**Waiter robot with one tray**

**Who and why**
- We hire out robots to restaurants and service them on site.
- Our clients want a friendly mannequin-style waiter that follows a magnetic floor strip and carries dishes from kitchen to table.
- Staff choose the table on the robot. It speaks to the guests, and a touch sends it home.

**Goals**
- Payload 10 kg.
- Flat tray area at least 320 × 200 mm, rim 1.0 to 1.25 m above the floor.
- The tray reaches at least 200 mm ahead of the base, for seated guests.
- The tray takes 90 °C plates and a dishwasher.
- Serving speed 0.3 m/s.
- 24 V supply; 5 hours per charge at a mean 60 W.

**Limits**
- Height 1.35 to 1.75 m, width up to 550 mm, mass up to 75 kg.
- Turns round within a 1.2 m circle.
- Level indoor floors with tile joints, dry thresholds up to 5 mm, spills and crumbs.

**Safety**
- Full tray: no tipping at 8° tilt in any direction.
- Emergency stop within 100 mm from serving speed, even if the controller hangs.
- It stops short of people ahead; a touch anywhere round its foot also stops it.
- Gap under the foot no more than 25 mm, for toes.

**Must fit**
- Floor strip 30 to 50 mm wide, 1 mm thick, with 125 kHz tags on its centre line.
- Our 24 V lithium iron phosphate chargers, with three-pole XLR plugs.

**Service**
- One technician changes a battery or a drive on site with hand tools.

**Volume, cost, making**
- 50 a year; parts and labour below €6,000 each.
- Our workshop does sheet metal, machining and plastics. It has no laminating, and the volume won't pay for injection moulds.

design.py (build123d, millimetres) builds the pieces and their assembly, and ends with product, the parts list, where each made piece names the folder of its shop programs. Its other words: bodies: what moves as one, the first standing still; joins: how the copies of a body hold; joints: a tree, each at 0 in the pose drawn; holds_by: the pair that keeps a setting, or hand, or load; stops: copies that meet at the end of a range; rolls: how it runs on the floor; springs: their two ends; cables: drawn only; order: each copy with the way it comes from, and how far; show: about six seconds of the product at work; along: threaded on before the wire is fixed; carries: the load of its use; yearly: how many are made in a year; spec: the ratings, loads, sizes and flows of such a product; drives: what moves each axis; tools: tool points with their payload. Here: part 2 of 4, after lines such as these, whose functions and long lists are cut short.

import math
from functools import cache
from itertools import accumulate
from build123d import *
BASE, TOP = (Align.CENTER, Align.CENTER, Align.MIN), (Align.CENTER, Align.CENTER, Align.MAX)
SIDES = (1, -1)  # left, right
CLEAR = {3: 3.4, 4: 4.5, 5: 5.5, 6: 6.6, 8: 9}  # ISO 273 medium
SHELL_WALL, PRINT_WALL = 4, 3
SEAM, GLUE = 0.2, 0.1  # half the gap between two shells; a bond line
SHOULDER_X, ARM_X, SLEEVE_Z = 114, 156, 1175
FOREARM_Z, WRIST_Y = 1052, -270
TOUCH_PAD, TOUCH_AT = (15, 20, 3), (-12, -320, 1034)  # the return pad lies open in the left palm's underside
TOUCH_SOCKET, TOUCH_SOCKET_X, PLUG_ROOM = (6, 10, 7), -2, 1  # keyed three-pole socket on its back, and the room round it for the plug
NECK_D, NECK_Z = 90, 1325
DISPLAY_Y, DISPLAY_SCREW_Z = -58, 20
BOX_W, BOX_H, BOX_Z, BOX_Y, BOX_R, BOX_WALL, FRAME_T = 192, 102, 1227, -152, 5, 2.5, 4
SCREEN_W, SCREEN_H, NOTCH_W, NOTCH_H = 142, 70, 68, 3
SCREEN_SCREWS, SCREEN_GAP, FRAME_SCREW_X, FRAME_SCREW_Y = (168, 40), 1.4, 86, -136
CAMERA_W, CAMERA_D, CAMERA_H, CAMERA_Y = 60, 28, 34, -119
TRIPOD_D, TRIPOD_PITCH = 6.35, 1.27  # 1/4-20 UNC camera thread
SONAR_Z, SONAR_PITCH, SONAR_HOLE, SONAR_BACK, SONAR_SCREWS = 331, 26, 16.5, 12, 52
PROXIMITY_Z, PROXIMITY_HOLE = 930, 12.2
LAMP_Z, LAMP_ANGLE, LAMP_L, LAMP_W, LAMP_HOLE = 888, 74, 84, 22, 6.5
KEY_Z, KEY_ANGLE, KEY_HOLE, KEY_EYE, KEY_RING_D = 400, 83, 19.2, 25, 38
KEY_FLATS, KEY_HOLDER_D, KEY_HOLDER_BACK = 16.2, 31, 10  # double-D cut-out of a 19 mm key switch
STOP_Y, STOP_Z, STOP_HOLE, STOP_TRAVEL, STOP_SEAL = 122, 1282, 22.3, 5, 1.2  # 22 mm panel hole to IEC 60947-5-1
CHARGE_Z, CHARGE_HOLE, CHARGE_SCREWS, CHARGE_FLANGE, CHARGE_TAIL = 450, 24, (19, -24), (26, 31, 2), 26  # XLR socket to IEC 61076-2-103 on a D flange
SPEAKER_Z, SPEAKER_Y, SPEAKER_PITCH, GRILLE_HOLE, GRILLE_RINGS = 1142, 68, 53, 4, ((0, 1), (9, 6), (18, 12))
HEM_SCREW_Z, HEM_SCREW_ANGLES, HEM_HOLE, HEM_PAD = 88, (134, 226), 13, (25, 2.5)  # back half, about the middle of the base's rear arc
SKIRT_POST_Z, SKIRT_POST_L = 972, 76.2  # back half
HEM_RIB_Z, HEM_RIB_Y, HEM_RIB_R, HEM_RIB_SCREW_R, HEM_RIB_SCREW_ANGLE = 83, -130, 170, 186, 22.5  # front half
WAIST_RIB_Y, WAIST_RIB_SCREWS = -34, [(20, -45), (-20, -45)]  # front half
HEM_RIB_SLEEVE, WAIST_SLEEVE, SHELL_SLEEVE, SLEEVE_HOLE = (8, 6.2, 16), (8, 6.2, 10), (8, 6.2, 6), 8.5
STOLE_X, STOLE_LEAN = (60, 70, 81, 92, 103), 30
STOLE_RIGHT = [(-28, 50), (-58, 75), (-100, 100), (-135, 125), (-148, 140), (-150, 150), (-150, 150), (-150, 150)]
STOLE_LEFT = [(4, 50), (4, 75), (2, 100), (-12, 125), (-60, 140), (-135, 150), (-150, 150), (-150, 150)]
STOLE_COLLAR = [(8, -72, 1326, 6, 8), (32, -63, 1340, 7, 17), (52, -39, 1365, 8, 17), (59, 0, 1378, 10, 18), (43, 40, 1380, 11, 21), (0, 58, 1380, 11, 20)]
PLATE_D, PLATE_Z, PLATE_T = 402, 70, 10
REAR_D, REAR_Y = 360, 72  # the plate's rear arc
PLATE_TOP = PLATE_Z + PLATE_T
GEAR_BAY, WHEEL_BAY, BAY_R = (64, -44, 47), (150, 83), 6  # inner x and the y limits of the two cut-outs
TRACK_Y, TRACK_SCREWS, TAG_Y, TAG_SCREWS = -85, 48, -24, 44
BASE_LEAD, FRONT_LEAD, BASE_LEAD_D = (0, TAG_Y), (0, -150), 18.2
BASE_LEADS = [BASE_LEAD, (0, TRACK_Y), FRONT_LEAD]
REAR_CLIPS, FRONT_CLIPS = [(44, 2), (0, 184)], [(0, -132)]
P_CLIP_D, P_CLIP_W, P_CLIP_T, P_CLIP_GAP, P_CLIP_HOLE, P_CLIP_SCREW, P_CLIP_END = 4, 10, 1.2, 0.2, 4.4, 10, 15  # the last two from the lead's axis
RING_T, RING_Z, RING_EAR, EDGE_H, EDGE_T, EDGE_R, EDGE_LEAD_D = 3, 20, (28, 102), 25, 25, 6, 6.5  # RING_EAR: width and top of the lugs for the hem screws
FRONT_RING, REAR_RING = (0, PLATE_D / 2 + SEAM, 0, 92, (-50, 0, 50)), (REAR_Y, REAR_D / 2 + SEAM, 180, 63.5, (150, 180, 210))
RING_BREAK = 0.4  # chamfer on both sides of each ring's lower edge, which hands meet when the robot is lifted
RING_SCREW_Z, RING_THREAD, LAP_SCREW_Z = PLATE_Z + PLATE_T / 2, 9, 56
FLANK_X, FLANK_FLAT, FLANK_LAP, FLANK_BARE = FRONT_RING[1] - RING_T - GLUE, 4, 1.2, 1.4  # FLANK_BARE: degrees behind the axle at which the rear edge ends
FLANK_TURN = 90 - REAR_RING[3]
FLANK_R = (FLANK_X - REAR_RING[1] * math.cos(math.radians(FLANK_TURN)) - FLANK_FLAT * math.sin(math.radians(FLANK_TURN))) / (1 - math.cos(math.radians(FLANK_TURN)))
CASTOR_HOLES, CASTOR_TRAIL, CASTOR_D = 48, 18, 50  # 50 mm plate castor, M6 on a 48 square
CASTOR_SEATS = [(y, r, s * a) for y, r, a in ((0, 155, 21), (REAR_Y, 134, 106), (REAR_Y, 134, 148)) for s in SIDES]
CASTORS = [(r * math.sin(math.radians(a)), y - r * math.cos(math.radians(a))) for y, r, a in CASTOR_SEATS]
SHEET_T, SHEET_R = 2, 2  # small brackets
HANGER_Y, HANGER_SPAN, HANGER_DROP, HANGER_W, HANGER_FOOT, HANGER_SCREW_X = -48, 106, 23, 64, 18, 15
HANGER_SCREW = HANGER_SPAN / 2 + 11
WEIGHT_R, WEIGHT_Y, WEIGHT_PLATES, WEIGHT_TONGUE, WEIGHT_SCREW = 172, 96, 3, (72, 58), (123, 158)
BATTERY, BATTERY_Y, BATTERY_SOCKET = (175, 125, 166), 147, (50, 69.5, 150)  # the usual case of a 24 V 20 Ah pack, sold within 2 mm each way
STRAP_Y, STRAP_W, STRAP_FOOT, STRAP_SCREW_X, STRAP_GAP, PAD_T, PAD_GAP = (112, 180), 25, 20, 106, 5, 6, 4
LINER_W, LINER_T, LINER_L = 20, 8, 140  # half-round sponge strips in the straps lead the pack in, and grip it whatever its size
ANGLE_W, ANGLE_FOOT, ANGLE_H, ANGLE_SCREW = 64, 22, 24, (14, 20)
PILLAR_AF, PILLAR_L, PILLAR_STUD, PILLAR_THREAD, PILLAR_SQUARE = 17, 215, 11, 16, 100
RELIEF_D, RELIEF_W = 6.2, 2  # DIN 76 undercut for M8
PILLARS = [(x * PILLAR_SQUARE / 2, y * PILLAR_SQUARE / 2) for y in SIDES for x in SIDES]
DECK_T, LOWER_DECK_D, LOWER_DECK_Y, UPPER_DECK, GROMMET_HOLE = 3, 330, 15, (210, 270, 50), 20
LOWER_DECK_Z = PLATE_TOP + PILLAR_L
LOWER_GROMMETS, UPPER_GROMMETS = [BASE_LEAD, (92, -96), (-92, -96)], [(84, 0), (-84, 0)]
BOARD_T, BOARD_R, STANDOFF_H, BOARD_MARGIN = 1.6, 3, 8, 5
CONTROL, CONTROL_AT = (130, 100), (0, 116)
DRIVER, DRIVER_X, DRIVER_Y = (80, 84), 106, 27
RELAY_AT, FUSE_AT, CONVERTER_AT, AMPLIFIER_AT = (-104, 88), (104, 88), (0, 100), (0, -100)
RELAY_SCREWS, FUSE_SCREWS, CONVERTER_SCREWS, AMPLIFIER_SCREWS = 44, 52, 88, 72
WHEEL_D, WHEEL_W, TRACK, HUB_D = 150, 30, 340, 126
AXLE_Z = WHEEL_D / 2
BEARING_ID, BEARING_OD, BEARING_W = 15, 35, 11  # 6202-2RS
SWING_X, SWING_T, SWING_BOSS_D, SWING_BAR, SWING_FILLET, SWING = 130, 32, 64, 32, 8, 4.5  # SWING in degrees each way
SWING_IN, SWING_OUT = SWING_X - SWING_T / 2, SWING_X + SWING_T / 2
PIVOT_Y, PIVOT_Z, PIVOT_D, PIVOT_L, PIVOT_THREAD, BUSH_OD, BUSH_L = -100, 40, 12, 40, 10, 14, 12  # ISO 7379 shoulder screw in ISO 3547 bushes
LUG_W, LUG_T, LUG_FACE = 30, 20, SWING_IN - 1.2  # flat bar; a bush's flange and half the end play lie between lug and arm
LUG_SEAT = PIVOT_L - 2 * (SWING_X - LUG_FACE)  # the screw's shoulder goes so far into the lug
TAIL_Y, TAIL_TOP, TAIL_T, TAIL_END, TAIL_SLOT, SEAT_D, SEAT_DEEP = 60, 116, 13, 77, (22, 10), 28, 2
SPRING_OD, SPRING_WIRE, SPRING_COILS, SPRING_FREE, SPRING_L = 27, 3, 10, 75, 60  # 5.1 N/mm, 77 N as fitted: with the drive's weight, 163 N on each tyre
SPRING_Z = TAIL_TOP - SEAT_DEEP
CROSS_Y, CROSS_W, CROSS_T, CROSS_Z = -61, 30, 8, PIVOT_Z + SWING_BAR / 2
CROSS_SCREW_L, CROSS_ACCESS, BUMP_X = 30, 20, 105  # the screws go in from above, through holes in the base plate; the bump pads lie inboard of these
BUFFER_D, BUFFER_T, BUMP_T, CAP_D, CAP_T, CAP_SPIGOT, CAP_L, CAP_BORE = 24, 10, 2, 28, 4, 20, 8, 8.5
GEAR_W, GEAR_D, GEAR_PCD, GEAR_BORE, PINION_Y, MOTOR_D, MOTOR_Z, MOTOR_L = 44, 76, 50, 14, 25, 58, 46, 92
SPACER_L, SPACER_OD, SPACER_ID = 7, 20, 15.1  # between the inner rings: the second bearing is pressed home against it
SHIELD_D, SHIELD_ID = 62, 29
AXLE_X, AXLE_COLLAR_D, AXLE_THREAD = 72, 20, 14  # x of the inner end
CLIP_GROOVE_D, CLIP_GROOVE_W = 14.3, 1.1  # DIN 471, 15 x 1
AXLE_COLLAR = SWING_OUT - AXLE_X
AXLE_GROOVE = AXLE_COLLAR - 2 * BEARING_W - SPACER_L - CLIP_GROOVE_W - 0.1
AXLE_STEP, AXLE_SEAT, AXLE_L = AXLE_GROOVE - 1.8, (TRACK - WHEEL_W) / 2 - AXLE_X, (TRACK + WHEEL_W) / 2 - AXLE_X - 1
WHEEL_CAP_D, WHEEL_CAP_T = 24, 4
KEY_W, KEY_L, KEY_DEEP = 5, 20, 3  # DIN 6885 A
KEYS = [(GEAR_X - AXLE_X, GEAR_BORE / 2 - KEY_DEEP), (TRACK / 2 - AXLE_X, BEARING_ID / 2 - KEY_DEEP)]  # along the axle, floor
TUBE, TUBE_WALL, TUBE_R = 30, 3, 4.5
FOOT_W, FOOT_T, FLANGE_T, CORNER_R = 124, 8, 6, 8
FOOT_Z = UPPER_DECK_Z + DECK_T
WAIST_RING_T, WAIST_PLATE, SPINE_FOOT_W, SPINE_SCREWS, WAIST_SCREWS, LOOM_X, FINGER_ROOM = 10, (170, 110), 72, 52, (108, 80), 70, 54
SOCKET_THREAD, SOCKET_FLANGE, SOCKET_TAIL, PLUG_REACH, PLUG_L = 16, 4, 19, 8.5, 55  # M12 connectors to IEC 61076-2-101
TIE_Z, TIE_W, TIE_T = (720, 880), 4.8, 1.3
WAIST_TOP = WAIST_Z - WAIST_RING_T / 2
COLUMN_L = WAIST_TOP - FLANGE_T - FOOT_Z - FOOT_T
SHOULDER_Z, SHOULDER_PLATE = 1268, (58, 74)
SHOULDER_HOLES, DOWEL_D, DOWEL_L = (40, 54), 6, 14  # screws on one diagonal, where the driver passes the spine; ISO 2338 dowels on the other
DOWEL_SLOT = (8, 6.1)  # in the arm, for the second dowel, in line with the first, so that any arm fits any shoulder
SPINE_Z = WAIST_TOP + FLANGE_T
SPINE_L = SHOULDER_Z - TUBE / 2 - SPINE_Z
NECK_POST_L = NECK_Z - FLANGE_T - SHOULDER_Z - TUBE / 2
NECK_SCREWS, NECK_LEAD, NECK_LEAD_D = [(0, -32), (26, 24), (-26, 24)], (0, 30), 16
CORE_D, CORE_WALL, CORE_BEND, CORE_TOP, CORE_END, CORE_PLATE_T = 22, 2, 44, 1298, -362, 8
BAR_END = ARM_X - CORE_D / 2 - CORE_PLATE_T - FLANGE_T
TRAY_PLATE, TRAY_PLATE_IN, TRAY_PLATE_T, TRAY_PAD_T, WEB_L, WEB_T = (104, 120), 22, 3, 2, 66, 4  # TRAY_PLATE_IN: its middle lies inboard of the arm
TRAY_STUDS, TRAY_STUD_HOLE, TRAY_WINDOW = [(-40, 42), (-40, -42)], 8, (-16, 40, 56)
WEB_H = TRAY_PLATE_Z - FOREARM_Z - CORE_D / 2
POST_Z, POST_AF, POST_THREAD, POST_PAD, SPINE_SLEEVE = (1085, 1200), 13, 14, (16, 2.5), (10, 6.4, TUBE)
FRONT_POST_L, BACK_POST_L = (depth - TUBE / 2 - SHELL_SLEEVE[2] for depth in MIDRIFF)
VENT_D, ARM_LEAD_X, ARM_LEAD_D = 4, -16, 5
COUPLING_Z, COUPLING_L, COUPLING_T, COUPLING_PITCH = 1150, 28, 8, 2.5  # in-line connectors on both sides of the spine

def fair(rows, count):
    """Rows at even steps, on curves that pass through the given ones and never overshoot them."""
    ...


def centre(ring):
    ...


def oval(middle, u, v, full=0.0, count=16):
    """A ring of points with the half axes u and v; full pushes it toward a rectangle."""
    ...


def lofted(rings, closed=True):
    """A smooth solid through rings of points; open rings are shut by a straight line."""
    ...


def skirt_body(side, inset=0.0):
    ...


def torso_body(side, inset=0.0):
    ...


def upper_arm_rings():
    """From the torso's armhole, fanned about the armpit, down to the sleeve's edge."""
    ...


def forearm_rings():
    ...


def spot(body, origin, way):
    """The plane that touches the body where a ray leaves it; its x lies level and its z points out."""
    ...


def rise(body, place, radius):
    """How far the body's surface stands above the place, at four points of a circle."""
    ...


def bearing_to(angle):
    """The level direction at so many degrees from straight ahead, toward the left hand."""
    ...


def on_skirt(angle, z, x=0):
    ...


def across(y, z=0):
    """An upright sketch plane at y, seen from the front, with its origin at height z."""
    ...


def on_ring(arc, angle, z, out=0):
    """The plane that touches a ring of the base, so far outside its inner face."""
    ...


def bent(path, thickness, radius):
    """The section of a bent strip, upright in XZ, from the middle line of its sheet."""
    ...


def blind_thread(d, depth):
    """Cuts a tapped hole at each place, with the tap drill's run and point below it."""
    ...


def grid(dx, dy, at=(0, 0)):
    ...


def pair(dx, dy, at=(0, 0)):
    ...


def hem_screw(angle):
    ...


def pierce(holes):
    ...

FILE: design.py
def stole_end(edges, gathered):
    """Gathered cloth from the neck over the left shoulder and down the arm, between the given edges; it bunches toward the neck."""
    def on_shoulder(x, angle):
        way = Vector(0, math.sin(math.radians(angle)), math.cos(math.radians(angle)))
        point = spot(torso_body(1 if angle > 0 else -1), (x, 0, SHOULDER_Z), way).origin
        return point, way * 1.15

    def on_arm(rib, angle):
        k, t = divmod(angle / 360 * len(rib) - 0.5, 1)
        a, b, c, d = (rib[(int(k) + j) % len(rib)] for j in (-1, 0, 1, 2))
        point = b + (c - b) * t + (b + c - a - d) * (t * (1 - t) / 4)
        return point, (point - centre(rib)).normalized()

    ribs, wires = [*STOLE_X, *upper_arm_rings(), *([p + Vector(ARM_X, 0, 0) for p in rib] for rib in forearm_rings()[1:11])], []
    for i, (rib, (start, end)) in enumerate(zip(ribs, (row[1:] for row in fair([(100 * k, *row) for k, row in enumerate(edges)], len(ribs))))):
        places = [(on_shoulder if i < len(STOLE_X) else on_arm)(rib, start + (end - start) * k / 16) for k in range(17)]
        under = [p + n * 0.6 for p, n in places]
        over = [p + n * (2 + abs(math.sin(math.pi * k / 16)) ** 0.5 * (3.5 + gathered * max(0, 1 - i / 8) + 2.5 * math.sin(1.6 * k + i / 4))) for k, (p, n) in enumerate(places)]
        wires.append(Wire([Edge.make_spline(under, parameters=list(range(17))), Edge.make_line(under[-1], over[-1]),
                           Edge.make_spline(over[::-1], parameters=list(range(17))), Edge.make_line(over[0], under[0])]))
    return Solid.make_loft(wires, ruled=True)


def stole_collar():
    rings = []
    for x, y, z, thick, high in fair(STOLE_COLLAR + [(-x, *rest) for x, *rest in STOLE_COLLAR[-2::-1]], 27):
        out = Vector(x, y, 0).normalized()
        lean = math.radians(STOLE_LEAN * (1 - out.Y) / 2)  # upright at the nape, lying on the chest in front
        rib = oval((x, y, z), (out * math.cos(lean) + Vector(0, 0, math.sin(lean))) * thick, (Vector(0, 0, math.cos(lean)) - out * math.sin(lean)) * high, count=24)
        rings.append([p + (p - centre(rib)) * (0.09 * math.sin(k * math.pi / 2)) for k, p in enumerate(rib)])
    return lofted(rings)


def make_stole():
    with BuildPart() as cloth:
        add(stole_collar())
        add(stole_end(STOLE_LEFT, 2))
        add(stole_end(STOLE_RIGHT, 10).mirror(Plane.YZ))
    return cloth.part


# ---------------------------------------------------------------- base
STRAP_SCREWS = [place for y in STRAP_Y for place in pair(2 * STRAP_SCREW_X, 0, (0, y))]
ANGLE_SCREWS = [place for s in SIDES for place in pair(2 * ANGLE_SCREW[1], 0, (0, BATTERY_Y + s * (BATTERY[1] / 2 + PAD_GAP + ANGLE_SCREW[0])))]
WEIGHT_SCREWS = pair(2 * WEIGHT_SCREW[0], 0, (0, WEIGHT_SCREW[1]))
HANGER_SCREWS = grid(2 * HANGER_SCREW_X, 2 * HANGER_SCREW, (0, HANGER_Y))
CASTOR_SCREWS = [tuple(Vector(*at).rotate(Axis.Z, a) + Vector(0, y))[:2] for y, r, a in CASTOR_SEATS for at in grid(CASTOR_HOLES, CASTOR_HOLES, (0, -r))]
CLIP_SCREWS = [(x + P_CLIP_SCREW, y) for x, y in REAR_CLIPS + FRONT_CLIPS]
HEM_RIB_SCREWS = [tuple(bearing_to(s * HEM_RIB_SCREW_ANGLE) * HEM_RIB_SCREW_R)[:2] for s in SIDES]
SHOULDER_SCREWS, SHOULDER_DOWELS = (pair(s * SHOULDER_HOLES[0], SHOULDER_HOLES[1]) for s in SIDES)
SPRING_STUDS, CROSS_SCREWS = (pair(2 * SWING_X, 0, (0, y)) for y in (TAIL_Y, CROSS_Y))
BUMP_PADS = pair(2 * BUMP_X, 0, (0, CROSS_Y))
RING_SCREWS = [on_ring(arc, angle, RING_SCREW_Z, RING_T) for arc in (FRONT_RING, REAR_RING) for angle in arc[4]]
LAP_SCREWS = [on_ring(FRONT_RING, s * 90, LAP_SCREW_Z, RING_T) for s in SIDES]
RIM_HOLES = [on_ring(arc, angle, RING_SCREW_Z - PLATE_Z, -SEAM) for arc in (FRONT_RING, REAR_RING) for angle in arc[4]]
BOARD_POSTS = grid(CONTROL[0] - 2 * BOARD_MARGIN, CONTROL[1] - 2 * BOARD_MARGIN, CONTROL_AT) + \
    [place for s in SIDES for place in grid(DRIVER[0] - 2 * BOARD_MARGIN, DRIVER[1] - 2 * BOARD_MARGIN, (s * DRIVER_X, DRIVER_Y))]
LOWER_UNIT_SCREWS = pair(RELAY_SCREWS, 0, RELAY_AT) + pair(FUSE_SCREWS, 0, FUSE_AT)
UPPER_UNIT_SCREWS = pair(CONVERTER_SCREWS, 0, CONVERTER_AT) + pair(AMPLIFIER_SCREWS, 0, AMPLIFIER_AT)
# Tapped holes of the flat pieces: thread, places
TAPPED = {"base plate": {8: PILLARS + SPRING_STUDS + WEIGHT_SCREWS, 6: CASTOR_SCREWS + HEM_RIB_SCREWS, 5: HANGER_SCREWS, 4: CLIP_SCREWS},
          "battery plate": {5: STRAP_SCREWS + ANGLE_SCREWS},
          "lower deck": {3: LOWER_UNIT_SCREWS + BOARD_POSTS},
          "upper deck": {3: UPPER_UNIT_SCREWS},
          "waist plate": {6: grid(SPINE_SCREWS, SPINE_SCREWS) + grid(*WAIST_SCREWS) + WAIST_RIB_SCREWS, SOCKET_THREAD: pair(2 * LOOM_X, 0)},
          "core plate": {8: SHOULDER_SCREWS}}
# Reamed holes: diameter, places. The dowels are pressed into the bare shoulder frame, flush with the plate's back on the anvil, and the arm slides over them
REAMED = {"shoulder plate": (DOWEL_D - 0.02, SHOULDER_DOWELS), "core plate": (DOWEL_D + 0.03, SHOULDER_DOWELS[:1])}


def holes(d, places):
    """Round holes in the sketch that is open."""
    with Locations(places):
        Circle(d / 2, mode=Mode.SUBTRACT)


def tapped(piece):
    for d, places in TAPPED[piece].items():
        holes(d, places)


def make_base_plate():
    (inner, front, back), (wheel_x, wheel_y) = GEAR_BAY, WHEEL_BAY
    with BuildPart() as plate:
        with BuildSketch() as outline:
            Circle(PLATE_D / 2)
            Rectangle(PLATE_D, PLATE_D, align=(Align.CENTER, Align.MAX), mode=Mode.INTERSECT)
            with Locations((0, REAR_Y)):
                Circle(REAR_D / 2)
            for s in SIDES:  # bays for gearbox and wheel
                with Locations((s * (inner + PLATE_D / 2) / 2, (front + back) / 2)):
                    RectangleRounded(PLATE_D / 2 - inner, back - front, BAY_R, mode=Mode.SUBTRACT)
                with Locations((s * (wheel_x + 40), 0)):
                    RectangleRounded(80, 2 * wheel_y, BAY_R, mode=Mode.SUBTRACT)
            holes(BASE_LEAD_D, BASE_LEADS)
            holes(CROSS_ACCESS, CROSS_SCREWS)
            tapped("base plate")
        extrude(outline.sketch, amount=PLATE_T)
        with Locations(*RIM_HOLES):
            blind_thread(4, RING_THREAD)
    return plate.part


def weight_outline():
    """The rear of the base, behind the wheels, with a tongue for the battery's front angle."""
    tongue, tip = WEIGHT_TONGUE
    half = [(tongue / 2, tip), (tongue / 2, WEIGHT_Y), (PLATE_D, WEIGHT_Y), (PLATE_D, PLATE_D)]
    with BuildSketch() as outline:
        Polygon(*half, *((-x, y) for x, y in half[::-1]), align=None)
        with Locations((0, REAR_Y)):
            Circle(WEIGHT_R, mode=Mode.INTERSECT)
        fillet(outline.vertices(), BAY_R)
        holes(CLEAR[8], WEIGHT_SCREWS)
    return outline.sketch


def make_counterweight():
    with BuildPart() as plate:
        extrude(weight_outline(), amount=PLATE_T)
    return plate.part


def make_battery_plate():
    with BuildPart() as plate:
        with BuildSketch():
            add(weight_outline())
            tapped("battery plate")
        extrude(amount=PLATE_T)
    return plate.part


def ring_line(arc, flank=0):
    """A ring's inner face from above: its arc and, at both ends, a flat and so many degrees of the flank."""
    y, radius, middle, half, _ = arc
    with BuildLine() as line:
        bow = CenterArc((0, y), radius, middle - half - 90, 2 * half)
        for end, way in ((0, -1), (1, 1)) if flank else ():
            flat = Line(bow @ end, bow @ end + (bow % end) * way * FLANK_FLAT)
            JernArc(flat @ 1, flat % 1, FLANK_R, way * flank)
    return line.wire()


def square_to(line):
    """The upright plane at the start of a ring's line: x outward, y up from the floor."""
    out = (line % 0).cross(Vector(0, 0, 1))
    out *= math.copysign(1, out.dot(line @ 0))
    return Plane(line @ 0, out, out.cross(Vector(0, 0, 1)))


def base_ring(arc, flank, ears, lap_hole):
    line = ring_line(arc, flank)
    with BuildPart() as ring:
        for path, top in ((line, PLATE_TOP), *((ring_line((*arc[:2], angle, math.degrees(RING_EAR[0] / 2 / arc[1]), ())), RING_EAR[1]) for angle in ears)):
            with BuildSketch(square_to(path)) as section:
                Polygon((0, RING_Z), (RING_T, RING_Z), (RING_T, top), (0, top), align=None)
                chamfer(section.vertices().group_by(Axis.Y)[0], RING_BREAK)
            sweep(path=path)
        pierce([(on_ring(arc, arc[2], RING_Z + EDGE_H / 2), EDGE_LEAD_D), *((on_ring(arc, angle, RING_SCREW_Z), CLEAR[4]) for angle in arc[4]),
                *((place, lap_hole) for place in LAP_SCREWS), *((hem_screw(angle), CLEAR[6]) for angle in ears)])
    return ring.part


def make_front_ring():
    return base_ring(FRONT_RING, 0, (), CLEAR[4])


def make_rear_ring():  # tapped M4 in both laps
    return base_ring(REAR_RING, FLANK_TURN + FLANK_LAP, HEM_SCREW_ANGLES, 4)


def make_hem_pad():
    return ring(HEM_PAD[0], SHELL_SLEEVE[0], HEM_PAD[1])


def hat(span, height, foot):
    """Middle line of a strip bent to a hat: feet on z = 0, outside width span, crown's far face at height (below if negative)."""
    x, half = (span - SHEET_T) / 2, math.copysign(SHEET_T / 2, height)
    return [(-span / 2 - foot, half), (-x, half), (-x, height - half), (x, height - half), (x, half), (span / 2 + foot, half)]


STRAP_PATH = hat(BATTERY[0] + 2 * (STRAP_GAP + SHEET_T), BATTERY[2] + STRAP_GAP + SHEET_T, STRAP_FOOT)
HANGER_PATH = hat(HANGER_SPAN, -HANGER_DROP, HANGER_FOOT)
ANGLE_PATH = [(ANGLE_FOOT, SHEET_T / 2), (SHEET_T / 2, SHEET_T / 2), (SHEET_T / 2, ANGLE_H)]
# Upright holes of the bent strips: diameter, places
STRAP_HOLES = [(CLEAR[5], pair(2 * STRAP_SCREW_X, 0))]
ANGLE_HOLES = [(CLEAR[5], pair(0, 2 * ANGLE_SCREW[1], (ANGLE_SCREW[0], 0)))]
SENSOR_SCREWS = pair(0, TRACK_SCREWS, (TRACK_Y - HANGER_Y, 0)) + pair(0, TAG_SCREWS, (TAG_Y - HANGER_Y, 0))
HANGER_HOLES = [(CLEAR[5], grid(2 * HANGER_SCREW, 2 * HANGER_SCREW_X)), (CLEAR[4], SENSOR_SCREWS), (12, [(y - HANGER_Y, 0) for y in (TRACK_Y, TAG_Y)])]


def strip(path, width, bores):
    with BuildPart() as piece:
        extrude(bent(path, SHEET_T, SHEET_R), amount=width / 2, both=True)
        for d, places in bores:
            with Locations(places):
                Hole(d / 2)
    return piece.part


def make_battery_strap():
    return strip(STRAP_PATH, STRAP_W, STRAP_HOLES)


def make_battery_angle():
    return strip(ANGLE_PATH, ANGLE_W, ANGLE_HOLES)


def make_sensor_hanger():
    return strip(HANGER_PATH, HANGER_W, HANGER_HOLES)


def make_battery_pad():
    with BuildPart() as pad:
        Box(ANGLE_W - 4, ANGLE_H - 6, PAD_T, align=BASE)
    return pad.part


def make_pillar():
    with BuildPart() as pillar:
        with BuildSketch():
            RegularPolygon(PILLAR_AF / 2, 6, major_radius=False)
        extrude(amount=PILLAR_L)
        Cylinder(RELIEF_D / 2, RELIEF_W, align=TOP)
        with Locations((0, 0, -RELIEF_W)):
            Cylinder(4, PILLAR_STUD - RELIEF_W, align=TOP)  # M8
        chamfer(pillar.edges().group_by(Axis.Z)[0], 1)
        with Locations((0, 0, PILLAR_L)):
            blind_thread(8, PILLAR_THREAD)
    return pillar.part


def make_lower_deck():
    with BuildPart() as deck:
        with BuildSketch():
            with Locations((0, LOWER_DECK_Y)):
                Circle(LOWER_DECK_D / 2)
            holes(CLEAR[8], PILLARS)
            holes(GROMMET_HOLE, LOWER_GROMMETS)
            tapped("lower deck")
        extrude(amount=DECK_T)
    return deck.part


def make_upper_deck():
    with BuildPart() as deck:
        with BuildSketch():
            RectangleRounded(*UPPER_DECK)
            holes(CLEAR[8], PILLARS)
            holes(GROMMET_HOLE, UPPER_GROMMETS)
            tapped("upper deck")
        extrude(amount=DECK_T)
    return deck.part


def board(size):
    with BuildPart() as laminate:
        with BuildSketch():
            RectangleRounded(*size, BOARD_R)
            holes(3.2, grid(size[0] - 2 * BOARD_MARGIN, size[1] - 2 * BOARD_MARGIN))
        extrude(amount=BOARD_T)
    return laminate.part


def make_control_board():
    return board(CONTROL)


def make_motor_driver():
    return board(DRIVER)


# ---------------------------------------------------------------- drives
GEAR_SCREWS = [(GEAR_PCD / 2 * math.cos(a), GEAR_PCD / 2 * math.sin(a)) for a in map(math.radians, (45, 135, 225, 315))]
PIVOT = (-PIVOT_Y, PIVOT_Z - AXLE_Z)  # in the swing arm's plane, whose x points ahead
SEAT = (-TAIL_Y, TAIL_TOP - AXLE_Z)
CROSS_SEAT = (-CROSS_Y, CROSS_Z - AXLE_Z)


def make_pivot_lug():
    """Hangs under the base, inboard of the swing arm; z = 0 is the face toward the arm."""
    with BuildPart() as lug:
        with Locations((0, PLATE_Z - PIVOT_Z)):
            Box(LUG_W, PLATE_Z - PIVOT_Z + LUG_W / 2, LUG_T, align=(Align.CENTER, Align.MAX, Align.MAX))
        CounterBoreHole(PIVOT_THREAD / 2, PIVOT_D / 2, LUG_SEAT, LUG_T)
        chamfer(lug.edges().filter_by(GeomType.CIRCLE).sort_by(Axis.Z)[-1], 0.5)
    return lug.part


def swing_outline():
    """The swing arm from the side, about its axle: bearing boss, bar forward to the pivot, and tail back under the spring."""
    boss, top = SWING_BOSS_D / 2, SEAT[1]
    shoulder = math.acos(boss / top)
    with BuildSketch() as outline:
        Circle(boss)
        with Locations((PIVOT[0] / 2, PIVOT[1])):
            SlotCenterToCenter(PIVOT[0], SWING_BAR)
        Polygon((-TAIL_END, top), (-TAIL_END, top - TAIL_T), (0, top - TAIL_T), (boss * math.sin(shoulder), boss * math.cos(shoulder)), (0, top), align=None)
        fillet([v for v in outline.vertices() if abs(math.hypot(v.X, v.Y) - boss) < 0.01 and (v.X < -1 or v.Y < -1) and abs(v.Y) > 1], SWING_FILLET)
        fillet(outline.vertices().group_by(Axis.X)[0], 2)
    return outline.sketch


def make_swing_arm():
    with BuildPart() as arm:
        extrude(swing_outline(), amount=SWING_T / 2, both=True)
        Hole(BEARING_OD / 2)
        with Locations(PIVOT):
            Hole(BUSH_OD / 2)
        chamfer([e for e in arm.edges().filter_by(GeomType.CIRCLE) if e.is_closed], 0.5)
        with Locations(GEAR_SCREWS):
            Hole(CLEAR[5] / 2)
        seat = Plane((*SEAT, 0), (1, 0, 0), (0, 1, 0))
        with Locations(seat):
            Cylinder(SEAT_D / 2, SEAT_DEEP, align=TOP, mode=Mode.SUBTRACT)
        with BuildSketch(seat):  # the tail moves fore and aft along the spring bolt
            SlotOverall(*TAIL_SLOT)
        extrude(amount=-TAIL_T - 1, mode=Mode.SUBTRACT)
        with Locations(Plane((*CROSS_SEAT, 0), (1, 0, 0), (0, 1, 0))):
            Hole(4, SWING_BAR)  # tapped M8
    return arm.part


def make_cross_bar():
    with BuildPart() as bar:
        with BuildSketch():
            RectangleRounded(2 * SWING_OUT, CROSS_W, 3)
            holes(CLEAR[8], pair(2 * SWING_X, 0))
        extrude(amount=CROSS_T)
    return bar.part


def make_axle():
    lead = 0.5
    with BuildPart() as axle:
        for d, start, end in ((GEAR_BORE - 0.04, 0, AXLE_STEP), (BEARING_ID + 0.01, AXLE_STEP, AXLE_COLLAR), (AXLE_COLLAR_D, AXLE_COLLAR, AXLE_SEAT), (BEARING_ID - 0.04, AXLE_SEAT, AXLE_L)):
            with Locations((0, 0, start)):
                Cylinder(d / 2, end - start, align=BASE)
        rims = axle.edges().filter_by(GeomType.CIRCLE)
        chamfer([rims.sort_by(Axis.Z)[0], rims.sort_by(Axis.Z)[-1], max(rims.group_by(Axis.Z)[1], key=lambda e: e.radius)], lead)
        with BuildSketch(Plane.XY.offset(AXLE_GROOVE)):
            Circle(BEARING_ID)
            Circle(CLIP_GROOVE_D / 2, mode=Mode.SUBTRACT)
        extrude(amount=CLIP_GROOVE_W, mode=Mode.SUBTRACT)
        for z, floor in KEYS:
            with BuildSketch(Plane((floor, 0, z), (0, 0, 1), (1, 0, 0))):
                SlotOverall(KEY_L, KEY_W)
            extrude(amount=KEY_W, mode=Mode.SUBTRACT)
        with Locations((0, 0, AXLE_L)):
            blind_thread(6, AXLE_THREAD)
    return axle.part


def ring(outer, inner, high):
    with BuildPart() as piece:
        Cylinder(outer / 2, high, align=BASE)
        Hole(inner / 2)
    return piece.part


def make_bearing_spacer():
    return ring(SPACER_OD, SPACER_ID, SPACER_L)


def make_axle_shield():
    with BuildPart() as shield:
        with BuildSketch():
            Circle(SHIELD_D / 2)
            holes(SHIELD_ID, [(0, 0)])
            holes(CLEAR[5], GEAR_SCREWS)
        extrude(amount=SHEET_T)
    return shield.part


def make_wheel_cap():
    return ring(WHEEL_CAP_D, CLEAR[6], WHEEL_CAP_T)


def make_spring():
    return ring(SPRING_OD, SPRING_OD - 2 * SPRING_WIRE, SPRING_L)

def make_spring_cap():
    with BuildPart() as cap:
        Cylinder(CAP_D / 2, CAP_T, align=BASE)
        Cylinder(CAP_SPIGOT / 2, CAP_L, align=TOP)
        chamfer([cap.edges().sort_by(Axis.Z)[0], cap.edges().sort_by(Axis.Z)[-1]], 0.5)
        Hole(CAP_BORE / 2)
    return cap.part


def make_buffer():
    return ring(BUFFER_D, CAP_BORE, BUFFER_T)


def make_bump_pad():
    return ring(BUFFER_D, CAP_BORE, BUMP_T)


def make_post_pad():
    return ring(POST_PAD[0], SHELL_SLEEVE[0], POST_PAD[1])


# ---------------------------------------------------------------- column and arm cores
# Cross holes of the square tubes, along y: diameter, place along the tube
COLUMN_HOLES = [(VENT_D, 30), (SPINE_SLEEVE[0] + 0.1, SKIRT_POST_Z - FOOT_Z - FOOT_T)]
SPINE_HOLES = [(SPINE_SLEEVE[0] + 0.1, z - SPINE_Z) for z in POST_Z]
NECK_POST_HOLES = [(VENT_D, NECK_POST_L / 2)]
BAR_HOLES = [(VENT_D, BAR_END / 2)]


def square_tube(length, bores):
    with BuildPart() as tube:
        with BuildSketch():
            RectangleRounded(TUBE, TUBE, TUBE_R)
            RectangleRounded(TUBE - 2 * TUBE_WALL, TUBE - 2 * TUBE_WALL, TUBE_R - TUBE_WALL, mode=Mode.SUBTRACT)
        extrude(amount=length)
        for d, z in bores:
            with Locations(across(0, z)):
                Hole(d / 2)
    return tube.part


def make_column():
    return square_tube(COLUMN_L, COLUMN_HOLES)


def make_spine():
    return square_tube(SPINE_L, SPINE_HOLES)


def make_shoulder_bar():
    return square_tube(2 * BAR_END, BAR_HOLES)


def make_neck_post():
    return square_tube(NECK_POST_L, NECK_POST_HOLES)


def make_column_foot():
    with BuildPart() as foot:
        with BuildSketch():
            RectangleRounded(FOOT_W, FOOT_W, CORNER_R)
            holes(CLEAR[8], PILLARS)
        extrude(amount=FOOT_T)
    return foot.part


def make_waist_plate():
    with BuildPart() as plate:
        with BuildSketch():
            RectangleRounded(*WAIST_PLATE, CORNER_R)
            tapped("waist plate")
        extrude(amount=FLANGE_T)
    return plate.part


def make_spine_foot():
    with BuildPart() as foot:
        with BuildSketch():
            RectangleRounded(SPINE_FOOT_W, SPINE_FOOT_W, CORNER_R)
            holes(CLEAR[6], grid(SPINE_SCREWS, SPINE_SCREWS))
        extrude(amount=FLANGE_T)
    return foot.part


def make_neck_plate():
    with BuildPart() as plate:
        with BuildSketch():
            Circle(NECK_D / 2 - 1)
            holes(CLEAR[5], NECK_SCREWS)
            holes(NECK_LEAD_D, [NECK_LEAD])
        extrude(amount=FLANGE_T)
    return plate.part


def make_shoulder_plate():
    with BuildPart() as plate:
        with BuildSketch():
            RectangleRounded(*SHOULDER_PLATE, CORNER_R)
            holes(CLEAR[8], SHOULDER_SCREWS)
            holes(*REAMED["shoulder plate"])
        extrude(amount=FLANGE_T)
    return plate.part


def make_core_plate():
    with BuildPart() as plate:
        with BuildSketch():
            RectangleRounded(*SHOULDER_PLATE, CORNER_R)
            tapped("core plate")
            holes(*REAMED["core plate"])
            x, y = SHOULDER_DOWELS[1]
            with Locations((x, y)):
                SlotOverall(*DOWEL_SLOT, rotation=math.degrees(math.atan2(y, x)), mode=Mode.SUBTRACT)
        extrude(amount=CORE_PLATE_T)
    return plate.part


def make_arm_core():
    with BuildPart() as core:
        with BuildLine(Plane.YZ):
            FilletPolyline((0, CORE_TOP), (0, FOREARM_Z), (CORE_END, FOREARM_Z), radius=CORE_BEND)
        with BuildSketch(Plane.XY.offset(CORE_TOP)):
            Circle(CORE_D / 2)
            Circle(CORE_D / 2 - CORE_WALL, mode=Mode.SUBTRACT)
        sweep()
    return core.part


def make_tray_web():
    with BuildPart() as web:
        Box(WEB_L, WEB_H, WEB_T, align=BASE)
    return web.part


def make_tray_plate():
    with BuildPart() as plate:
        with BuildSketch():
            RectangleRounded(*TRAY_PLATE, CORNER_R)
            holes(TRAY_STUD_HOLE, TRAY_STUDS)  # wide, under flange nuts: the studs find their own place
            with Locations((TRAY_WINDOW[0], 0)):
                RectangleRounded(*TRAY_WINDOW[1:], CORNER_R, mode=Mode.SUBTRACT)
        extrude(amount=TRAY_PLATE_T)
    return plate.part


def make_tray_pad():  # bonded under the tray, which lifts off when four nuts are undone
    with BuildPart() as pad:
        with BuildSketch():
            RectangleRounded(*TRAY_PLATE, CORNER_R)
            holes(5, TRAY_STUDS)  # for clinch studs M5
        extrude(amount=TRAY_PAD_T)
    return pad.part


def shell_post(length):
    with BuildPart() as post:
        with BuildSketch():
            RegularPolygon(POST_AF / 2, 6, major_radius=False)
        extrude(amount=length)
        with Locations(Plane.XY.offset(length), Plane((0, 0, 0), z_dir=(0, 0, -1))):
            blind_thread(6, POST_THREAD)
    return post.part


def make_front_post():
    return shell_post(FRONT_POST_L)


def make_back_post():
    return shell_post(BACK_POST_L)


def make_skirt_post():
    return shell_post(SKIRT_POST_L)


# ---------------------------------------------------------------- standard parts
CAP_HEAD = {4: (7, 3), 5: (8.5, 4), 6: (10, 5), 8: (13, 6), TRIPOD_D: (9.5, 4.8)}  # ISO 4762 and ASME B18.3: head, key
BUTTON_HEAD = {4: (7.6, 2.2, 2.5), 6: (10.5, 3.3, 4), 8: (14, 4.4, 5)}  # ISO 7380: head, height, key
LOCK_NUT = {4: (7, 5), 8: (13, 9.2)}  # ISO 10511: flats, height
WASHER = (12, 6.4, 1.6)  # ISO 7089 M6
SHELL_WASHER, HEM_WASHER = (18, 6.4, 1.6), (25, 6.4, 1.5)  # ISO 7093 M6; penny washer M6


def hexagon(flats, z, high, mode=Mode.ADD):
    with BuildSketch(Plane.XY.offset(z)) as section:
        RegularPolygon(flats / 2, 6, major_radius=False)
    extrude(section.sketch, amount=high, mode=mode)


def disc(d, start, end, mode=Mode.ADD):
    """A round of that diameter between two heights, at each place."""
    with Locations((0, 0, min(start, end))):
        Cylinder(d / 2, abs(end - start), align=BASE, mode=mode)


def make_cap_screw(d, length):
    head, key = CAP_HEAD[d]
    with BuildPart() as screw:
        disc(head, 0, d)
        disc(d, -length, 0)
        chamfer([screw.edges().sort_by(Axis.Z)[k] for k in (0, -1)], d / 10)
        hexagon(key, d, -0.55 * d, Mode.SUBTRACT)
    return screw.part


def make_button_screw(d, length):
    head, high, key = BUTTON_HEAD[d]
    with BuildPart() as screw:
        disc(head, 0, high)
        fillet(screw.edges().sort_by(Axis.Z)[-1], 0.8 * high)
        disc(d, -length, 0)
        hexagon(key, high, -0.6 * high, Mode.SUBTRACT)
    return screw.part


def make_spring_bolt():  # ISO 4017 M8, threaded to the head
    with BuildPart() as bolt:
        hexagon(13, 0, 5.3)
        disc(8, -120, 0)
    return bolt.part


def make_pan_screw(d, length):
    with BuildPart() as screw:
        disc(5.5, 0, 2.4)
        fillet(screw.edges().sort_by(Axis.Z)[-1], 1.2)
        disc(d, -length, 0)
        with Locations((0, 0, 2.4)):
            for angle in (0, 90):
                Box(3, 0.7, 2.6, rotation=(0, 0, angle), mode=Mode.SUBTRACT)
    return screw.part


def make_lock_nut(d):
    flats, high = LOCK_NUT[d]
    with BuildPart() as nut:
        hexagon(flats, 0, 0.74 * high)
        disc(0.93 * flats, 0, high)
        Hole(d / 2)
    return nut.part


def make_flange_nut():  # DIN 6923 M5
    with BuildPart() as nut:
        hexagon(8, 0, 5)
        disc(11.8, 0, 1)
        Hole(2.5)
    return nut.part


def make_insert(d, length):
    with BuildPart() as insert:
        disc(d + 1, -length, 0)
        Hole(d / 2)
    return insert.part


def make_post_stud():
    with BuildPart() as stud:
        disc(6, -50, 0)
    return stud.part


def make_clinch_stud():
    with BuildPart() as stud:
        disc(5, 0, 12)
    return stud.part


def make_dowel():
    with BuildPart() as dowel:
        disc(DOWEL_D, 0, DOWEL_L)
        chamfer(dowel.edges().filter_by(GeomType.CIRCLE), 0.6)
    return dowel.part


def make_weld_nut():  # DIN 929 M6
    with BuildPart() as nut:
        hexagon(11, 0, 5)
        Hole(3)
    return nut.part


def make_cable_bush():
    with BuildPart() as bush:
        disc(24, 0, 1)
        disc(18, -11, 0)
        Hole(8)
    return bush.part


def make_cable_tie():
    """Drawn tight round the column and the leads that lie against its two sides."""
    with BuildPart() as tie:
        with BuildSketch():
            RectangleRounded(TUBE + 9 + 2 * TIE_T, TUBE + 2 * TIE_T, TUBE_R + TIE_T)
            RectangleRounded(TUBE + 9, TUBE, TUBE_R, mode=Mode.SUBTRACT)
        extrude(amount=TIE_W / 2, both=True)
        with Locations((0, TUBE / 2 + 3.2, 0)):
            Box(8, 5.6, 7.9)
    return tie.part


def make_cable_clip():
    """A P-clip, closed: it lies on z = 0, the lead runs along y, and the screw goes through both legs."""
    loop = P_CLIP_D / 2 + P_CLIP_T
    with BuildPart() as clip:
        with BuildSketch(Plane.XZ):
            Rectangle(P_CLIP_END, 2 * P_CLIP_T + P_CLIP_GAP, align=Align.MIN)
            with Locations((0, loop)):
                Circle(loop)
                Circle(P_CLIP_D / 2, mode=Mode.SUBTRACT)
            with Locations((0, P_CLIP_T)):
                Rectangle(P_CLIP_END, P_CLIP_GAP, align=Align.MIN, mode=Mode.SUBTRACT)
        extrude(amount=P_CLIP_W / 2, both=True)
        fillet(clip.edges().filter_by(Axis.Z).group_by(Axis.X)[-1], 0.4 * P_CLIP_W)
        with Locations((P_CLIP_SCREW, 0)):
            Hole(P_CLIP_HOLE / 2)
    return clip.part


def make_standoff():
    with BuildPart() as standoff:
        hexagon(5.5, 0, STANDOFF_H)
        disc(3, -6, 0)
        disc(3, STANDOFF_H - 6, STANDOFF_H, Mode.SUBTRACT)
    return standoff.part


def make_pivot_screw():
    """ISO 7379; z = 0 is the end of its shoulder."""
    with BuildPart() as screw:
        disc(18, PIVOT_L, PIVOT_L + 8)
        chamfer(screw.edges().group_by(Axis.Z)[-1], 0.72)
        hexagon(6, PIVOT_L + 8, -4.9, Mode.SUBTRACT)
        disc(0.94 * PIVOT_D, PIVOT_L - 2, PIVOT_L)  # grinding relief
        disc(PIVOT_D, 0, PIVOT_L - 2)
        chamfer(screw.edges().group_by(Axis.Z)[0], 0.36)
        disc(7.91, -3, 0)  # neck
        disc(PIVOT_THREAD, -16, -3)
        chamfer(screw.edges().group_by(Axis.Z)[0], 0.9)
    return screw.part


def make_pivot_bush():
    with BuildPart() as bush:
        disc(BUSH_OD, 1 - BUSH_L, 0)
        chamfer(bush.edges().sort_by(Axis.Z)[0], 0.3)
        disc(20, 0, 1)
        Hole(PIVOT_D / 2 + 0.02)
    return bush.part


def make_bearing_inner():
    return ring(21.4, BEARING_ID, BEARING_W)


def make_bearing_outer():
    return ring(BEARING_OD, 21.6, BEARING_W)


def make_circlip():
    with BuildPart() as clip:
        with BuildSketch():
            with Locations((0.4, 0)):
                Circle(8.9)
            with Locations(pair(0, 5, (-9, 0))):
                Circle(1.8)
                Circle(0.85, mode=Mode.SUBTRACT)
            Circle(CLIP_GROOVE_D / 2, mode=Mode.SUBTRACT)
            with Locations((-9, 0)):
                Rectangle(8, 1.6, mode=Mode.SUBTRACT)
        extrude(amount=1)
    return clip.part


def make_parallel_key():
    with BuildPart() as key:
        with BuildSketch(Plane((0, 0, 0), (0, 0, 1), (1, 0, 0))):
            SlotOverall(KEY_L, KEY_W)
        extrude(amount=KEY_W)
    return key.part


def make_grommet():
    with BuildPart() as grommet:
        disc(25, 0, 2)
        disc(GROMMET_HOLE + 1.4, -DECK_T, -DECK_T - 2)  # snap bead
        fillet(grommet.edges().filter_by(GeomType.CIRCLE), 0.5)
        disc(GROMMET_HOLE, -DECK_T, 0)
        Hole(7.5)
        fillet(grommet.edges().filter_by(GeomType.CIRCLE).filter_by(lambda e: e.radius < 7.6), 0.4)
    return grommet.part


# ---------------------------------------------------------------- bought units
def keyed_bore(d):
    Hole(d / 2)
    with Locations((d / 2, 0)):
        Box(4.6, KEY_W + 0.04, 200, mode=Mode.SUBTRACT)  # DIN 6885 keyway


def make_wheel_hub():
    with BuildPart() as hub:
        Cylinder(HUB_D / 2, WHEEL_W)
        for s in SIDES:
            with BuildSketch(Plane.XY.offset(s * WHEEL_W / 2)):
                Circle(HUB_D / 2 - 6)
                Circle(16, mode=Mode.SUBTRACT)
            extrude(amount=-s * 11, mode=Mode.SUBTRACT)
        with PolarLocations(37, 6):
            Hole(11)
        keyed_bore(BEARING_ID)
    return hub.part


def make_tyre():
    with BuildPart() as tyre:
        Cylinder(WHEEL_D / 2, WHEEL_W)
        fillet(tyre.edges().filter_by(GeomType.CIRCLE), 6)
        Hole(HUB_D / 2)
    return tyre.part


def make_gear_motor():
    """Hypoid gearbox about the axle (z), with a spigot and four M5 on each face; the motor stands along x."""
    with BuildPart() as motor:
        Cylinder(GEAR_D / 2, GEAR_W)
        with Locations(Plane((0, -PINION_Y, 0), z_dir=(1, 0, 0))):
            disc(36, -26, MOTOR_Z)  # pinion housing
            disc(MOTOR_D, MOTOR_Z, MOTOR_Z + MOTOR_L)
            disc(40, MOTOR_Z + MOTOR_L, MOTOR_Z + MOTOR_L + 20)  # encoder
        with Locations((MOTOR_Z + MOTOR_L + 10, 20 - PINION_Y, 0)):
            Box(14, 10, 18)  # keyed sockets for motor and encoder
        Cylinder((BEARING_OD - 0.04) / 2, GEAR_W + 5.6)
        for s in SIDES:
            disc(SHIELD_ID, s * (GEAR_W / 2 - 1), s * GEAR_W, Mode.SUBTRACT)
            with Locations(GEAR_SCREWS):
                disc(5, s * GEAR_W / 2, s * (GEAR_W / 2 - 13), Mode.SUBTRACT)
        Hole(12.6)
    return motor.part


def make_gear_output():
    with BuildPart() as output:
        Cylinder(12.5, GEAR_W - 4)
        keyed_bore(GEAR_BORE)
    return output.part


def make_castor_plate():
    with BuildPart() as plate:
        with BuildSketch():
            RectangleRounded(60, 60, 5)
            holes(6.2, grid(CASTOR_HOLES, CASTOR_HOLES))
        extrude(amount=-2)
        with Locations((0, 0, -2)):
            Cone(18.4, 14.4, 3.6, align=TOP)  # upper ball race
        disc(8, -12.2, -2)  # king pin, riveted under the fork
        disc(11.6, -14, -12.2)
    return plate.part


CASTOR_AXLE = Plane((-CASTOR_TRAIL, 0, CASTOR_D / 2 - PLATE_Z), z_dir=(0, 1, 0))


def make_castor_fork():
    with BuildPart() as fork:
        with BuildSketch(Plane.YZ):  # a crown and two legs
            with Locations((0, -10 - PLATE_Z)):
                RectangleRounded(29, 2 * PLATE_Z, 5)
                RectangleRounded(25, 2 * PLATE_Z - 4, 3, mode=Mode.SUBTRACT)
        extrude(amount=CASTOR_D, both=True)
        with BuildSketch(Plane.XZ):
            Polygon((20, -10), (-20, -10), (-9 - CASTOR_TRAIL, -46), (-5 - CASTOR_TRAIL, -53), (5 - CASTOR_TRAIL, -53), (20, -18), align=None)
        extrude(amount=CASTOR_D, both=True, mode=Mode.INTERSECT)
        with Locations((0, 0, -10)):
            Cone(20, 18.4, 4, align=BASE)  # lower ball race
        disc(8.2, -14, 0, Mode.SUBTRACT)
        with Locations(CASTOR_AXLE):
            Cylinder(3, 38)
            for s in SIDES:
                disc(10, s * 14.5, s * 18)
    return fork.part


def make_castor_wheel():
    with BuildPart() as wheel:
        with Locations(CASTOR_AXLE):
            Cylinder(CASTOR_D / 2, 20)
        fillet(wheel.edges().filter_by(GeomType.CIRCLE), 3)
        with Locations(CASTOR_AXLE):
            for s in SIDES:
                disc(34, s * 4, s * 10, Mode.SUBTRACT)
            Cylinder(7.4, 24.6)
            Cylinder(3.1, 30, mode=Mode.SUBTRACT)
    return wheel.part


def make_battery():
    with BuildPart() as battery:
        Box(*BATTERY, align=BASE)
        fillet(battery.edges().filter_by(Axis.Z), 6)
        with Locations(BATTERY_SOCKET):
            Box(24, 14, 12, align=TOP)  # keyed two-pole socket
    return battery.part


def make_battery_liner():
    with BuildPart() as liner:
        with BuildSketch(Plane.YZ):
            with BuildLine():
                crown = ThreePointArc((-LINER_W / 2, 0), (0, LINER_T), (LINER_W / 2, 0))
                Line(crown @ 1, crown @ 0)
            make_face()
        extrude(amount=LINER_L / 2, both=True)
    return liner.part


def eared_unit(size, screws):
    """A cased unit on a flange with two M3 holes, and a keyed socket on top."""
    with BuildPart() as unit:
        with BuildSketch():
            SlotOverall(screws + 10, min(size[1], 24))
            holes(CLEAR[3], pair(screws, 0))
        extrude(amount=2)
        with BuildSketch():
            RectangleRounded(size[0], size[1], 3)
        extrude(amount=size[2])
        with Locations((0, 0, size[2])):
            Box(20, 12, 6, align=BASE)
    return unit.part


RELAY, FUSE, CONVERTER, AMPLIFIER = (30, 30, 30), (38, 30, 20), (74, 56, 26), (58, 40, 18)
MINUS_BAR, MINUS_BAR_Y = (24, 6, 6), -11  # on the fuse block


def make_relay():
    return eared_unit(RELAY, RELAY_SCREWS)


def make_fuse_holder():
    """The minus cores of battery and charge socket are joined inside to the bar, from which each 24 V load has its return."""
    with BuildPart() as block:
        add(eared_unit(FUSE, FUSE_SCREWS))
        with Locations((0, MINUS_BAR_Y, FUSE[2])):
            Box(*MINUS_BAR, align=BASE)
    return block.part


def make_converter():
    return eared_unit(CONVERTER, CONVERTER_SCREWS)


def make_amplifier():
    return eared_unit(AMPLIFIER, AMPLIFIER_SCREWS)


def floor_sensor(size, screws):
    with BuildPart() as sensor:
        Box(*size, align=TOP)
        fillet(sensor.edges().filter_by(Axis.Z), 3)
        with Locations(pair(screws, 0)):
            disc(4, -9, 0, Mode.SUBTRACT)  # M4
        disc(9, 0, 6)  # cable gland
    return sensor.part


def make_track_sensor():
    return floor_sensor((160, 24, 22), TRACK_SCREWS)


def make_tag_reader():
    return floor_sensor((70, 56, 18), TAG_SCREWS)


def switching_edge(arc, flank=0):
    """A rubber profile with a contact strip in its nose, stuck along a ring of the base; its lead leaves at the back."""
    line = ring_line(arc, flank)
    with BuildPart() as edge:
        with BuildSketch(square_to(line)) as section:
            with Locations((RING_T + GLUE, RING_Z)):
                Rectangle(EDGE_T, EDGE_H, align=Align.MIN)
            fillet(section.vertices().group_by(Axis.X)[-1], EDGE_R)
        sweep(path=line)
        with Locations(on_ring(arc, arc[2], RING_Z + EDGE_H / 2)):
            disc(EDGE_LEAD_D - 0.5, -3, RING_T + 2)
    return edge.part


def make_front_edge():
    return switching_edge(FRONT_RING)


def make_rear_edge():
    return switching_edge(REAR_RING, FLANK_TURN - FLANK_BARE)


def make_sonar():
    with BuildPart() as sonar:
        with BuildSketch():
            RectangleRounded(20, SONAR_SCREWS + 8, 2)
            holes(3.2, pair(0, SONAR_SCREWS))
        extrude(amount=-BOARD_T)
        with Locations(pair(0, SONAR_PITCH)):
            disc(16, 0, SONAR_BACK - 0.4)
            disc(13, SONAR_BACK - 1.4, SONAR_BACK, Mode.SUBTRACT)
        Box(8, 12, 8, align=TOP)  # keyed socket
    return sonar.part


def panel_nut(d, outer):
    with BuildPart() as nut:
        disc(outer, -4, 0)
        with PolarLocations(outer / 2, 8):
            Hole(1.2)
        Hole(d / 2)
    return nut.part


def make_proximity_sensor():
    with BuildPart() as sensor:
        disc(14, 0, 1.5)
        disc(12, -34, 0)  # its end is an M12 plug
        disc(9, 1, 1.5, Mode.SUBTRACT)
    return sensor.part


def make_marker_lamp():
    with BuildPart() as lamp:
        with BuildSketch():
            RectangleRounded(LAMP_W, LAMP_L, 4)
        extrude(amount=4)
        fillet(lamp.edges().group_by(Axis.Z)[-1], 3)
        disc(6, -10, 0)  # keyed two-pole socket
    return lamp.part


def make_key_switch():
    with BuildPart() as switch:
        disc(23, 0, 3)
        chamfer(switch.edges().sort_by(Axis.Z)[-1], 1)
        disc(19, -30, 0)
        with Locations([(x, 0, 0) for x, _ in pair(KEY_FLATS - SEAM + 4, 0)]):
            Box(4, 19, 30, align=TOP, mode=Mode.SUBTRACT)
        with Locations(pair(0, 9)):  # tabs for push-on receptacles
            with Locations((0, 0, -30)):
                Box(6.3, 0.8, 8, align=TOP)
        disc(12.2, -10, 3, Mode.SUBTRACT)
    return switch.part


def make_key():
    with BuildPart() as key:
        disc(12, -9.9, 3.5)
        with BuildSketch(Plane.YZ):
            with Locations((0, 6)):
                Rectangle(7, 8)
            with Locations((0, KEY_EYE - 6)):
                RectangleRounded(20, 22, 7)
            holes(6, [(0, KEY_EYE - 1)])
        extrude(amount=1, both=True)
    return key.part


def make_key_ring():
    with BuildPart() as loop:
        Torus(KEY_RING_D / 2, 0.8)
    return loop.part


def make_panel_socket():
    """Front-mounted M12 socket; its contacts are female and lie sunk in the insert."""
    with BuildPart() as socket:
        disc(20, 0, SOCKET_FLANGE)
        disc(SOCKET_THREAD, 4 - SOCKET_TAIL, 0)
        disc(12, -5, SOCKET_FLANGE, Mode.SUBTRACT)
        disc(8.4, -SOCKET_TAIL, SOCKET_FLANGE - 0.5)
        with PolarLocations(2.75, 4, 45):
            disc(1.2, -5, SOCKET_FLANGE, Mode.SUBTRACT)
    return socket.part


def make_charge_socket():
    """Its three contacts are female, and lie behind a lid that a spring keeps shut."""
    wide, high, thick = CHARGE_FLANGE
    with BuildPart() as socket:
        with BuildSketch():
            RectangleRounded(wide, high, 3.5)
            holes(3.2, pair(*CHARGE_SCREWS))
        extrude(amount=thick)
        disc(CHARGE_HOLE - 0.4, -CHARGE_TAIL, 0)
        disc(CHARGE_HOLE, thick, thick + 4)  # lid
        fillet(socket.edges().sort_by(Axis.Z)[-1], 1.5)
        with Locations((0, CHARGE_HOLE / 2, thick)):
            Box(10, 6, 5, align=BASE)  # its hinge
    return socket.part


def make_cable_plug():
    with BuildPart() as plug:
        disc(12, 0, PLUG_REACH)
        disc(20, PLUG_REACH, 22)  # knurled ring
        disc(19, 22, PLUG_L - 12)
        disc(15, PLUG_L - 12, PLUG_L)  # gland
        disc(8.7, 0, PLUG_REACH, Mode.SUBTRACT)
    return plug.part


def make_stop_button():
    with BuildPart() as body:
        disc(29.5, 0, 11)
        fillet(body.edges().sort_by(Axis.Z)[-1], 1.2)
        disc(22, -13, 0)
        disc(18.3, 5, 11, Mode.SUBTRACT)  # the head's stem slides here
    return body.part


def make_stop_head():
    with BuildPart() as head:
        disc(40, 20, 39)
        fillet(head.edges().sort_by(Axis.Z)[-1], 9)
        disc(18, 5 + STOP_TRAVEL, 20)
    return head.part


def make_stop_contacts():
    with BuildPart() as contacts:
        with Locations((0, 0, -13)):
            Box(29.5, 29.5, 6, align=TOP)
            with Locations([(x, 0, -6) for x, _ in pair(10.4, 0)]):
                Box(10, 38, 28, align=TOP)
    return contacts.part


def make_speaker():
    with BuildPart() as speaker:
        with BuildSketch():
            RectangleRounded(66, 66, 7)
            holes(3.6, grid(SPEAKER_PITCH, SPEAKER_PITCH))
        extrude(amount=-1)
        Cone(22, 30, 19, align=TOP)
        disc(45, -33, -19)
        with Locations((26, 0, -16)):
            Box(10, 12, 6)  # keyed two-pole socket
        Cone(9, 28, 15, align=TOP, mode=Mode.SUBTRACT)
    return speaker.part


def make_screen():
    """Glass on z = 0, case behind it, and a flange at the back with four holes."""
    with BuildPart() as screen:
        Box(SCREEN_W + 14, SCREEN_H + 16, 7, align=TOP)
        with BuildSketch(Plane.XY.offset(-7)):
            RectangleRounded(SCREEN_SCREWS[0] + 8, SCREEN_SCREWS[1] + 10, 3)
            holes(3.2, grid(*SCREEN_SCREWS))
        extrude(amount=-2)
        with Locations((0, 0, -9)):
            Box(70, 44, 7, align=TOP)  # computer, radio and sockets
    return screen.part


def make_camera():
    with BuildPart() as camera:
        Box(CAMERA_W, CAMERA_D, CAMERA_H, align=BASE)
        fillet(camera.edges().filter_by(Axis.Y).group_by(Axis.Z)[-1], 9)
        with Locations(across(-CAMERA_D / 2, CAMERA_H / 2 + 1)):
            disc(24, 0, 5)
            disc(16, 3, 5, Mode.SUBTRACT)
            with Locations(pair(42, 0, (0, 4))):
                Box(5, 11, 2)
        disc(TRIPOD_D, 0, 9, Mode.SUBTRACT)
    return camera.part


def make_eye_display():
    with BuildPart() as display:
        with BuildSketch():
            with Locations((0, -7)):
                RectangleRounded(64, 64, 3)
            holes(3.2, pair(0, 2 * DISPLAY_SCREW_Z))
        extrude(amount=-3)
        Box(44, 24, 9, align=TOP)  # its controller and socket
    return display.part


def make_touch_pad():
    with BuildPart() as pad:
        Box(*TOUCH_PAD)
        with Locations((TOUCH_SOCKET_X, 0, TOUCH_PAD[2] / 2)):
            Box(*TOUCH_SOCKET, align=BASE)
    return pad.part


def make_coupling(poles):
    """A keyed plug, latched in its socket, on a self-adhesive base; the leads leave along x."""
    with BuildPart() as coupling:
        Box(COUPLING_L - 8, 19, 1.5, align=BASE)
        Box(COUPLING_L, (poles + 1) * COUPLING_PITCH, COUPLING_T, align=BASE)
        with Locations((4, 0, COUPLING_T)):
            Box(12, 4, 2, align=BASE)  # latch
    return coupling.part


# ---------------------------------------------------------------- places
UP, DOWN, AHEAD, BACK = (0, 0, 1), (0, 0, -1), (0, -1, 0), (0, 1, 0)
BOARD_Z = LOWER_DECK_Z + DECK_T + STANDOFF_H
SCREEN_Y = BOX_Y + FRAME_T + SCREEN_GAP
CAP_Z = SPRING_Z + SPRING_L
CONTROL_PLACE = Pos(*CONTROL_AT, BOARD_Z)
DRIVER_PLACES = [Pos(s * DRIVER_X, DRIVER_Y, BOARD_Z) * Rot(0, 0, 180) for s in SIDES]
WAIST_PLUG_Z = WAIST_TOP + SOCKET_FLANGE - PLUG_REACH
HANGER_PLACE = Pos(0, HANGER_Y, PLATE_Z) * Rot(0, 0, 90)
PROXIMITY_NUT, KEY_NUT, STOP_NUT = (12, 17), (19, 25), (22, 29)  # thread, outside
STOP_PLACE = Plane((0, STOP_Y, STOP_Z))


def upright(places, z):
    return [Pos(x, y, z) for x, y in places]


def inverted(places, z):
    return [Pos(x, y, z) * Rot(180, 0, 0) for x, y in places]


def outward(s, x, y=0, z=AXLE_Z, way=1):
    """A place at x from the middle on side s, with z pointing outward (inward if way is -1) and x up."""
    return Plane((s * x, y, z), UP, (s * way, 0, 0)).location


def sideways(x, y, z):
    """A place for a flat piece that stands square to x, with its own y up."""
    return Plane((x, y, z), BACK, (1, 0, 0)).location


def from_behind(places, y, z):
    return [Plane((x, y, z + up), z_dir=BACK).location for x, up in places]


def on(place, by=0.0):
    return place.offset(by).location


def panel_places():
    return [on_skirt(0, PROXIMITY_Z), on_skirt(KEY_ANGLE, KEY_Z), on_skirt(180, CHARGE_Z), STOP_PLACE]


def lamp_seat(s):
    """The skirt is hollow along the lamp, which bears with its ends."""
    place = on_skirt(s * LAMP_ANGLE, LAMP_Z)
    return on(place, max(place.to_local_coords(on_skirt(s * LAMP_ANGLE, LAMP_Z + end * LAMP_L / 2).origin).Z for end in SIDES))


def flange_seat(side, place, d):
    """Where a flange round a hole of that diameter bears on the curved skirt."""
    return place.offset(max(rise(skirt_body(side), place, d / 2)))


def nut_seat(side, place, d):
    """Where a nut of that diameter bears on it from within."""
    return place.offset(min(rise(skirt_body(side, SHELL_WALL), place, d / 2)))


if __name__ == "__main__":
    proximity, key_switch, charge, stop = panel_places()
    proximity_nut, key_nut = on(nut_seat(-1, proximity, PROXIMITY_NUT[1])), on(key_switch, -KEY_HOLDER_BACK)
    proximity, key_switch, charge = flange_seat(-1, proximity, PROXIMITY_HOLE), flange_seat(-1, key_switch, KEY_HOLE), flange_seat(1, charge, CHARGE_HOLE)
    sonar = on_skirt(0, SONAR_Z).offset(-SONAR_BACK)
    castors = [Pos(x, y, PLATE_Z) * Rot(0, 0, -90) for x, y in CASTORS]
    clips = inverted(REAR_CLIPS, PLATE_Z) + upright(FRONT_CLIPS, PLATE_TOP)
    axles = [outward(s, AXLE_X) for s in SIDES]
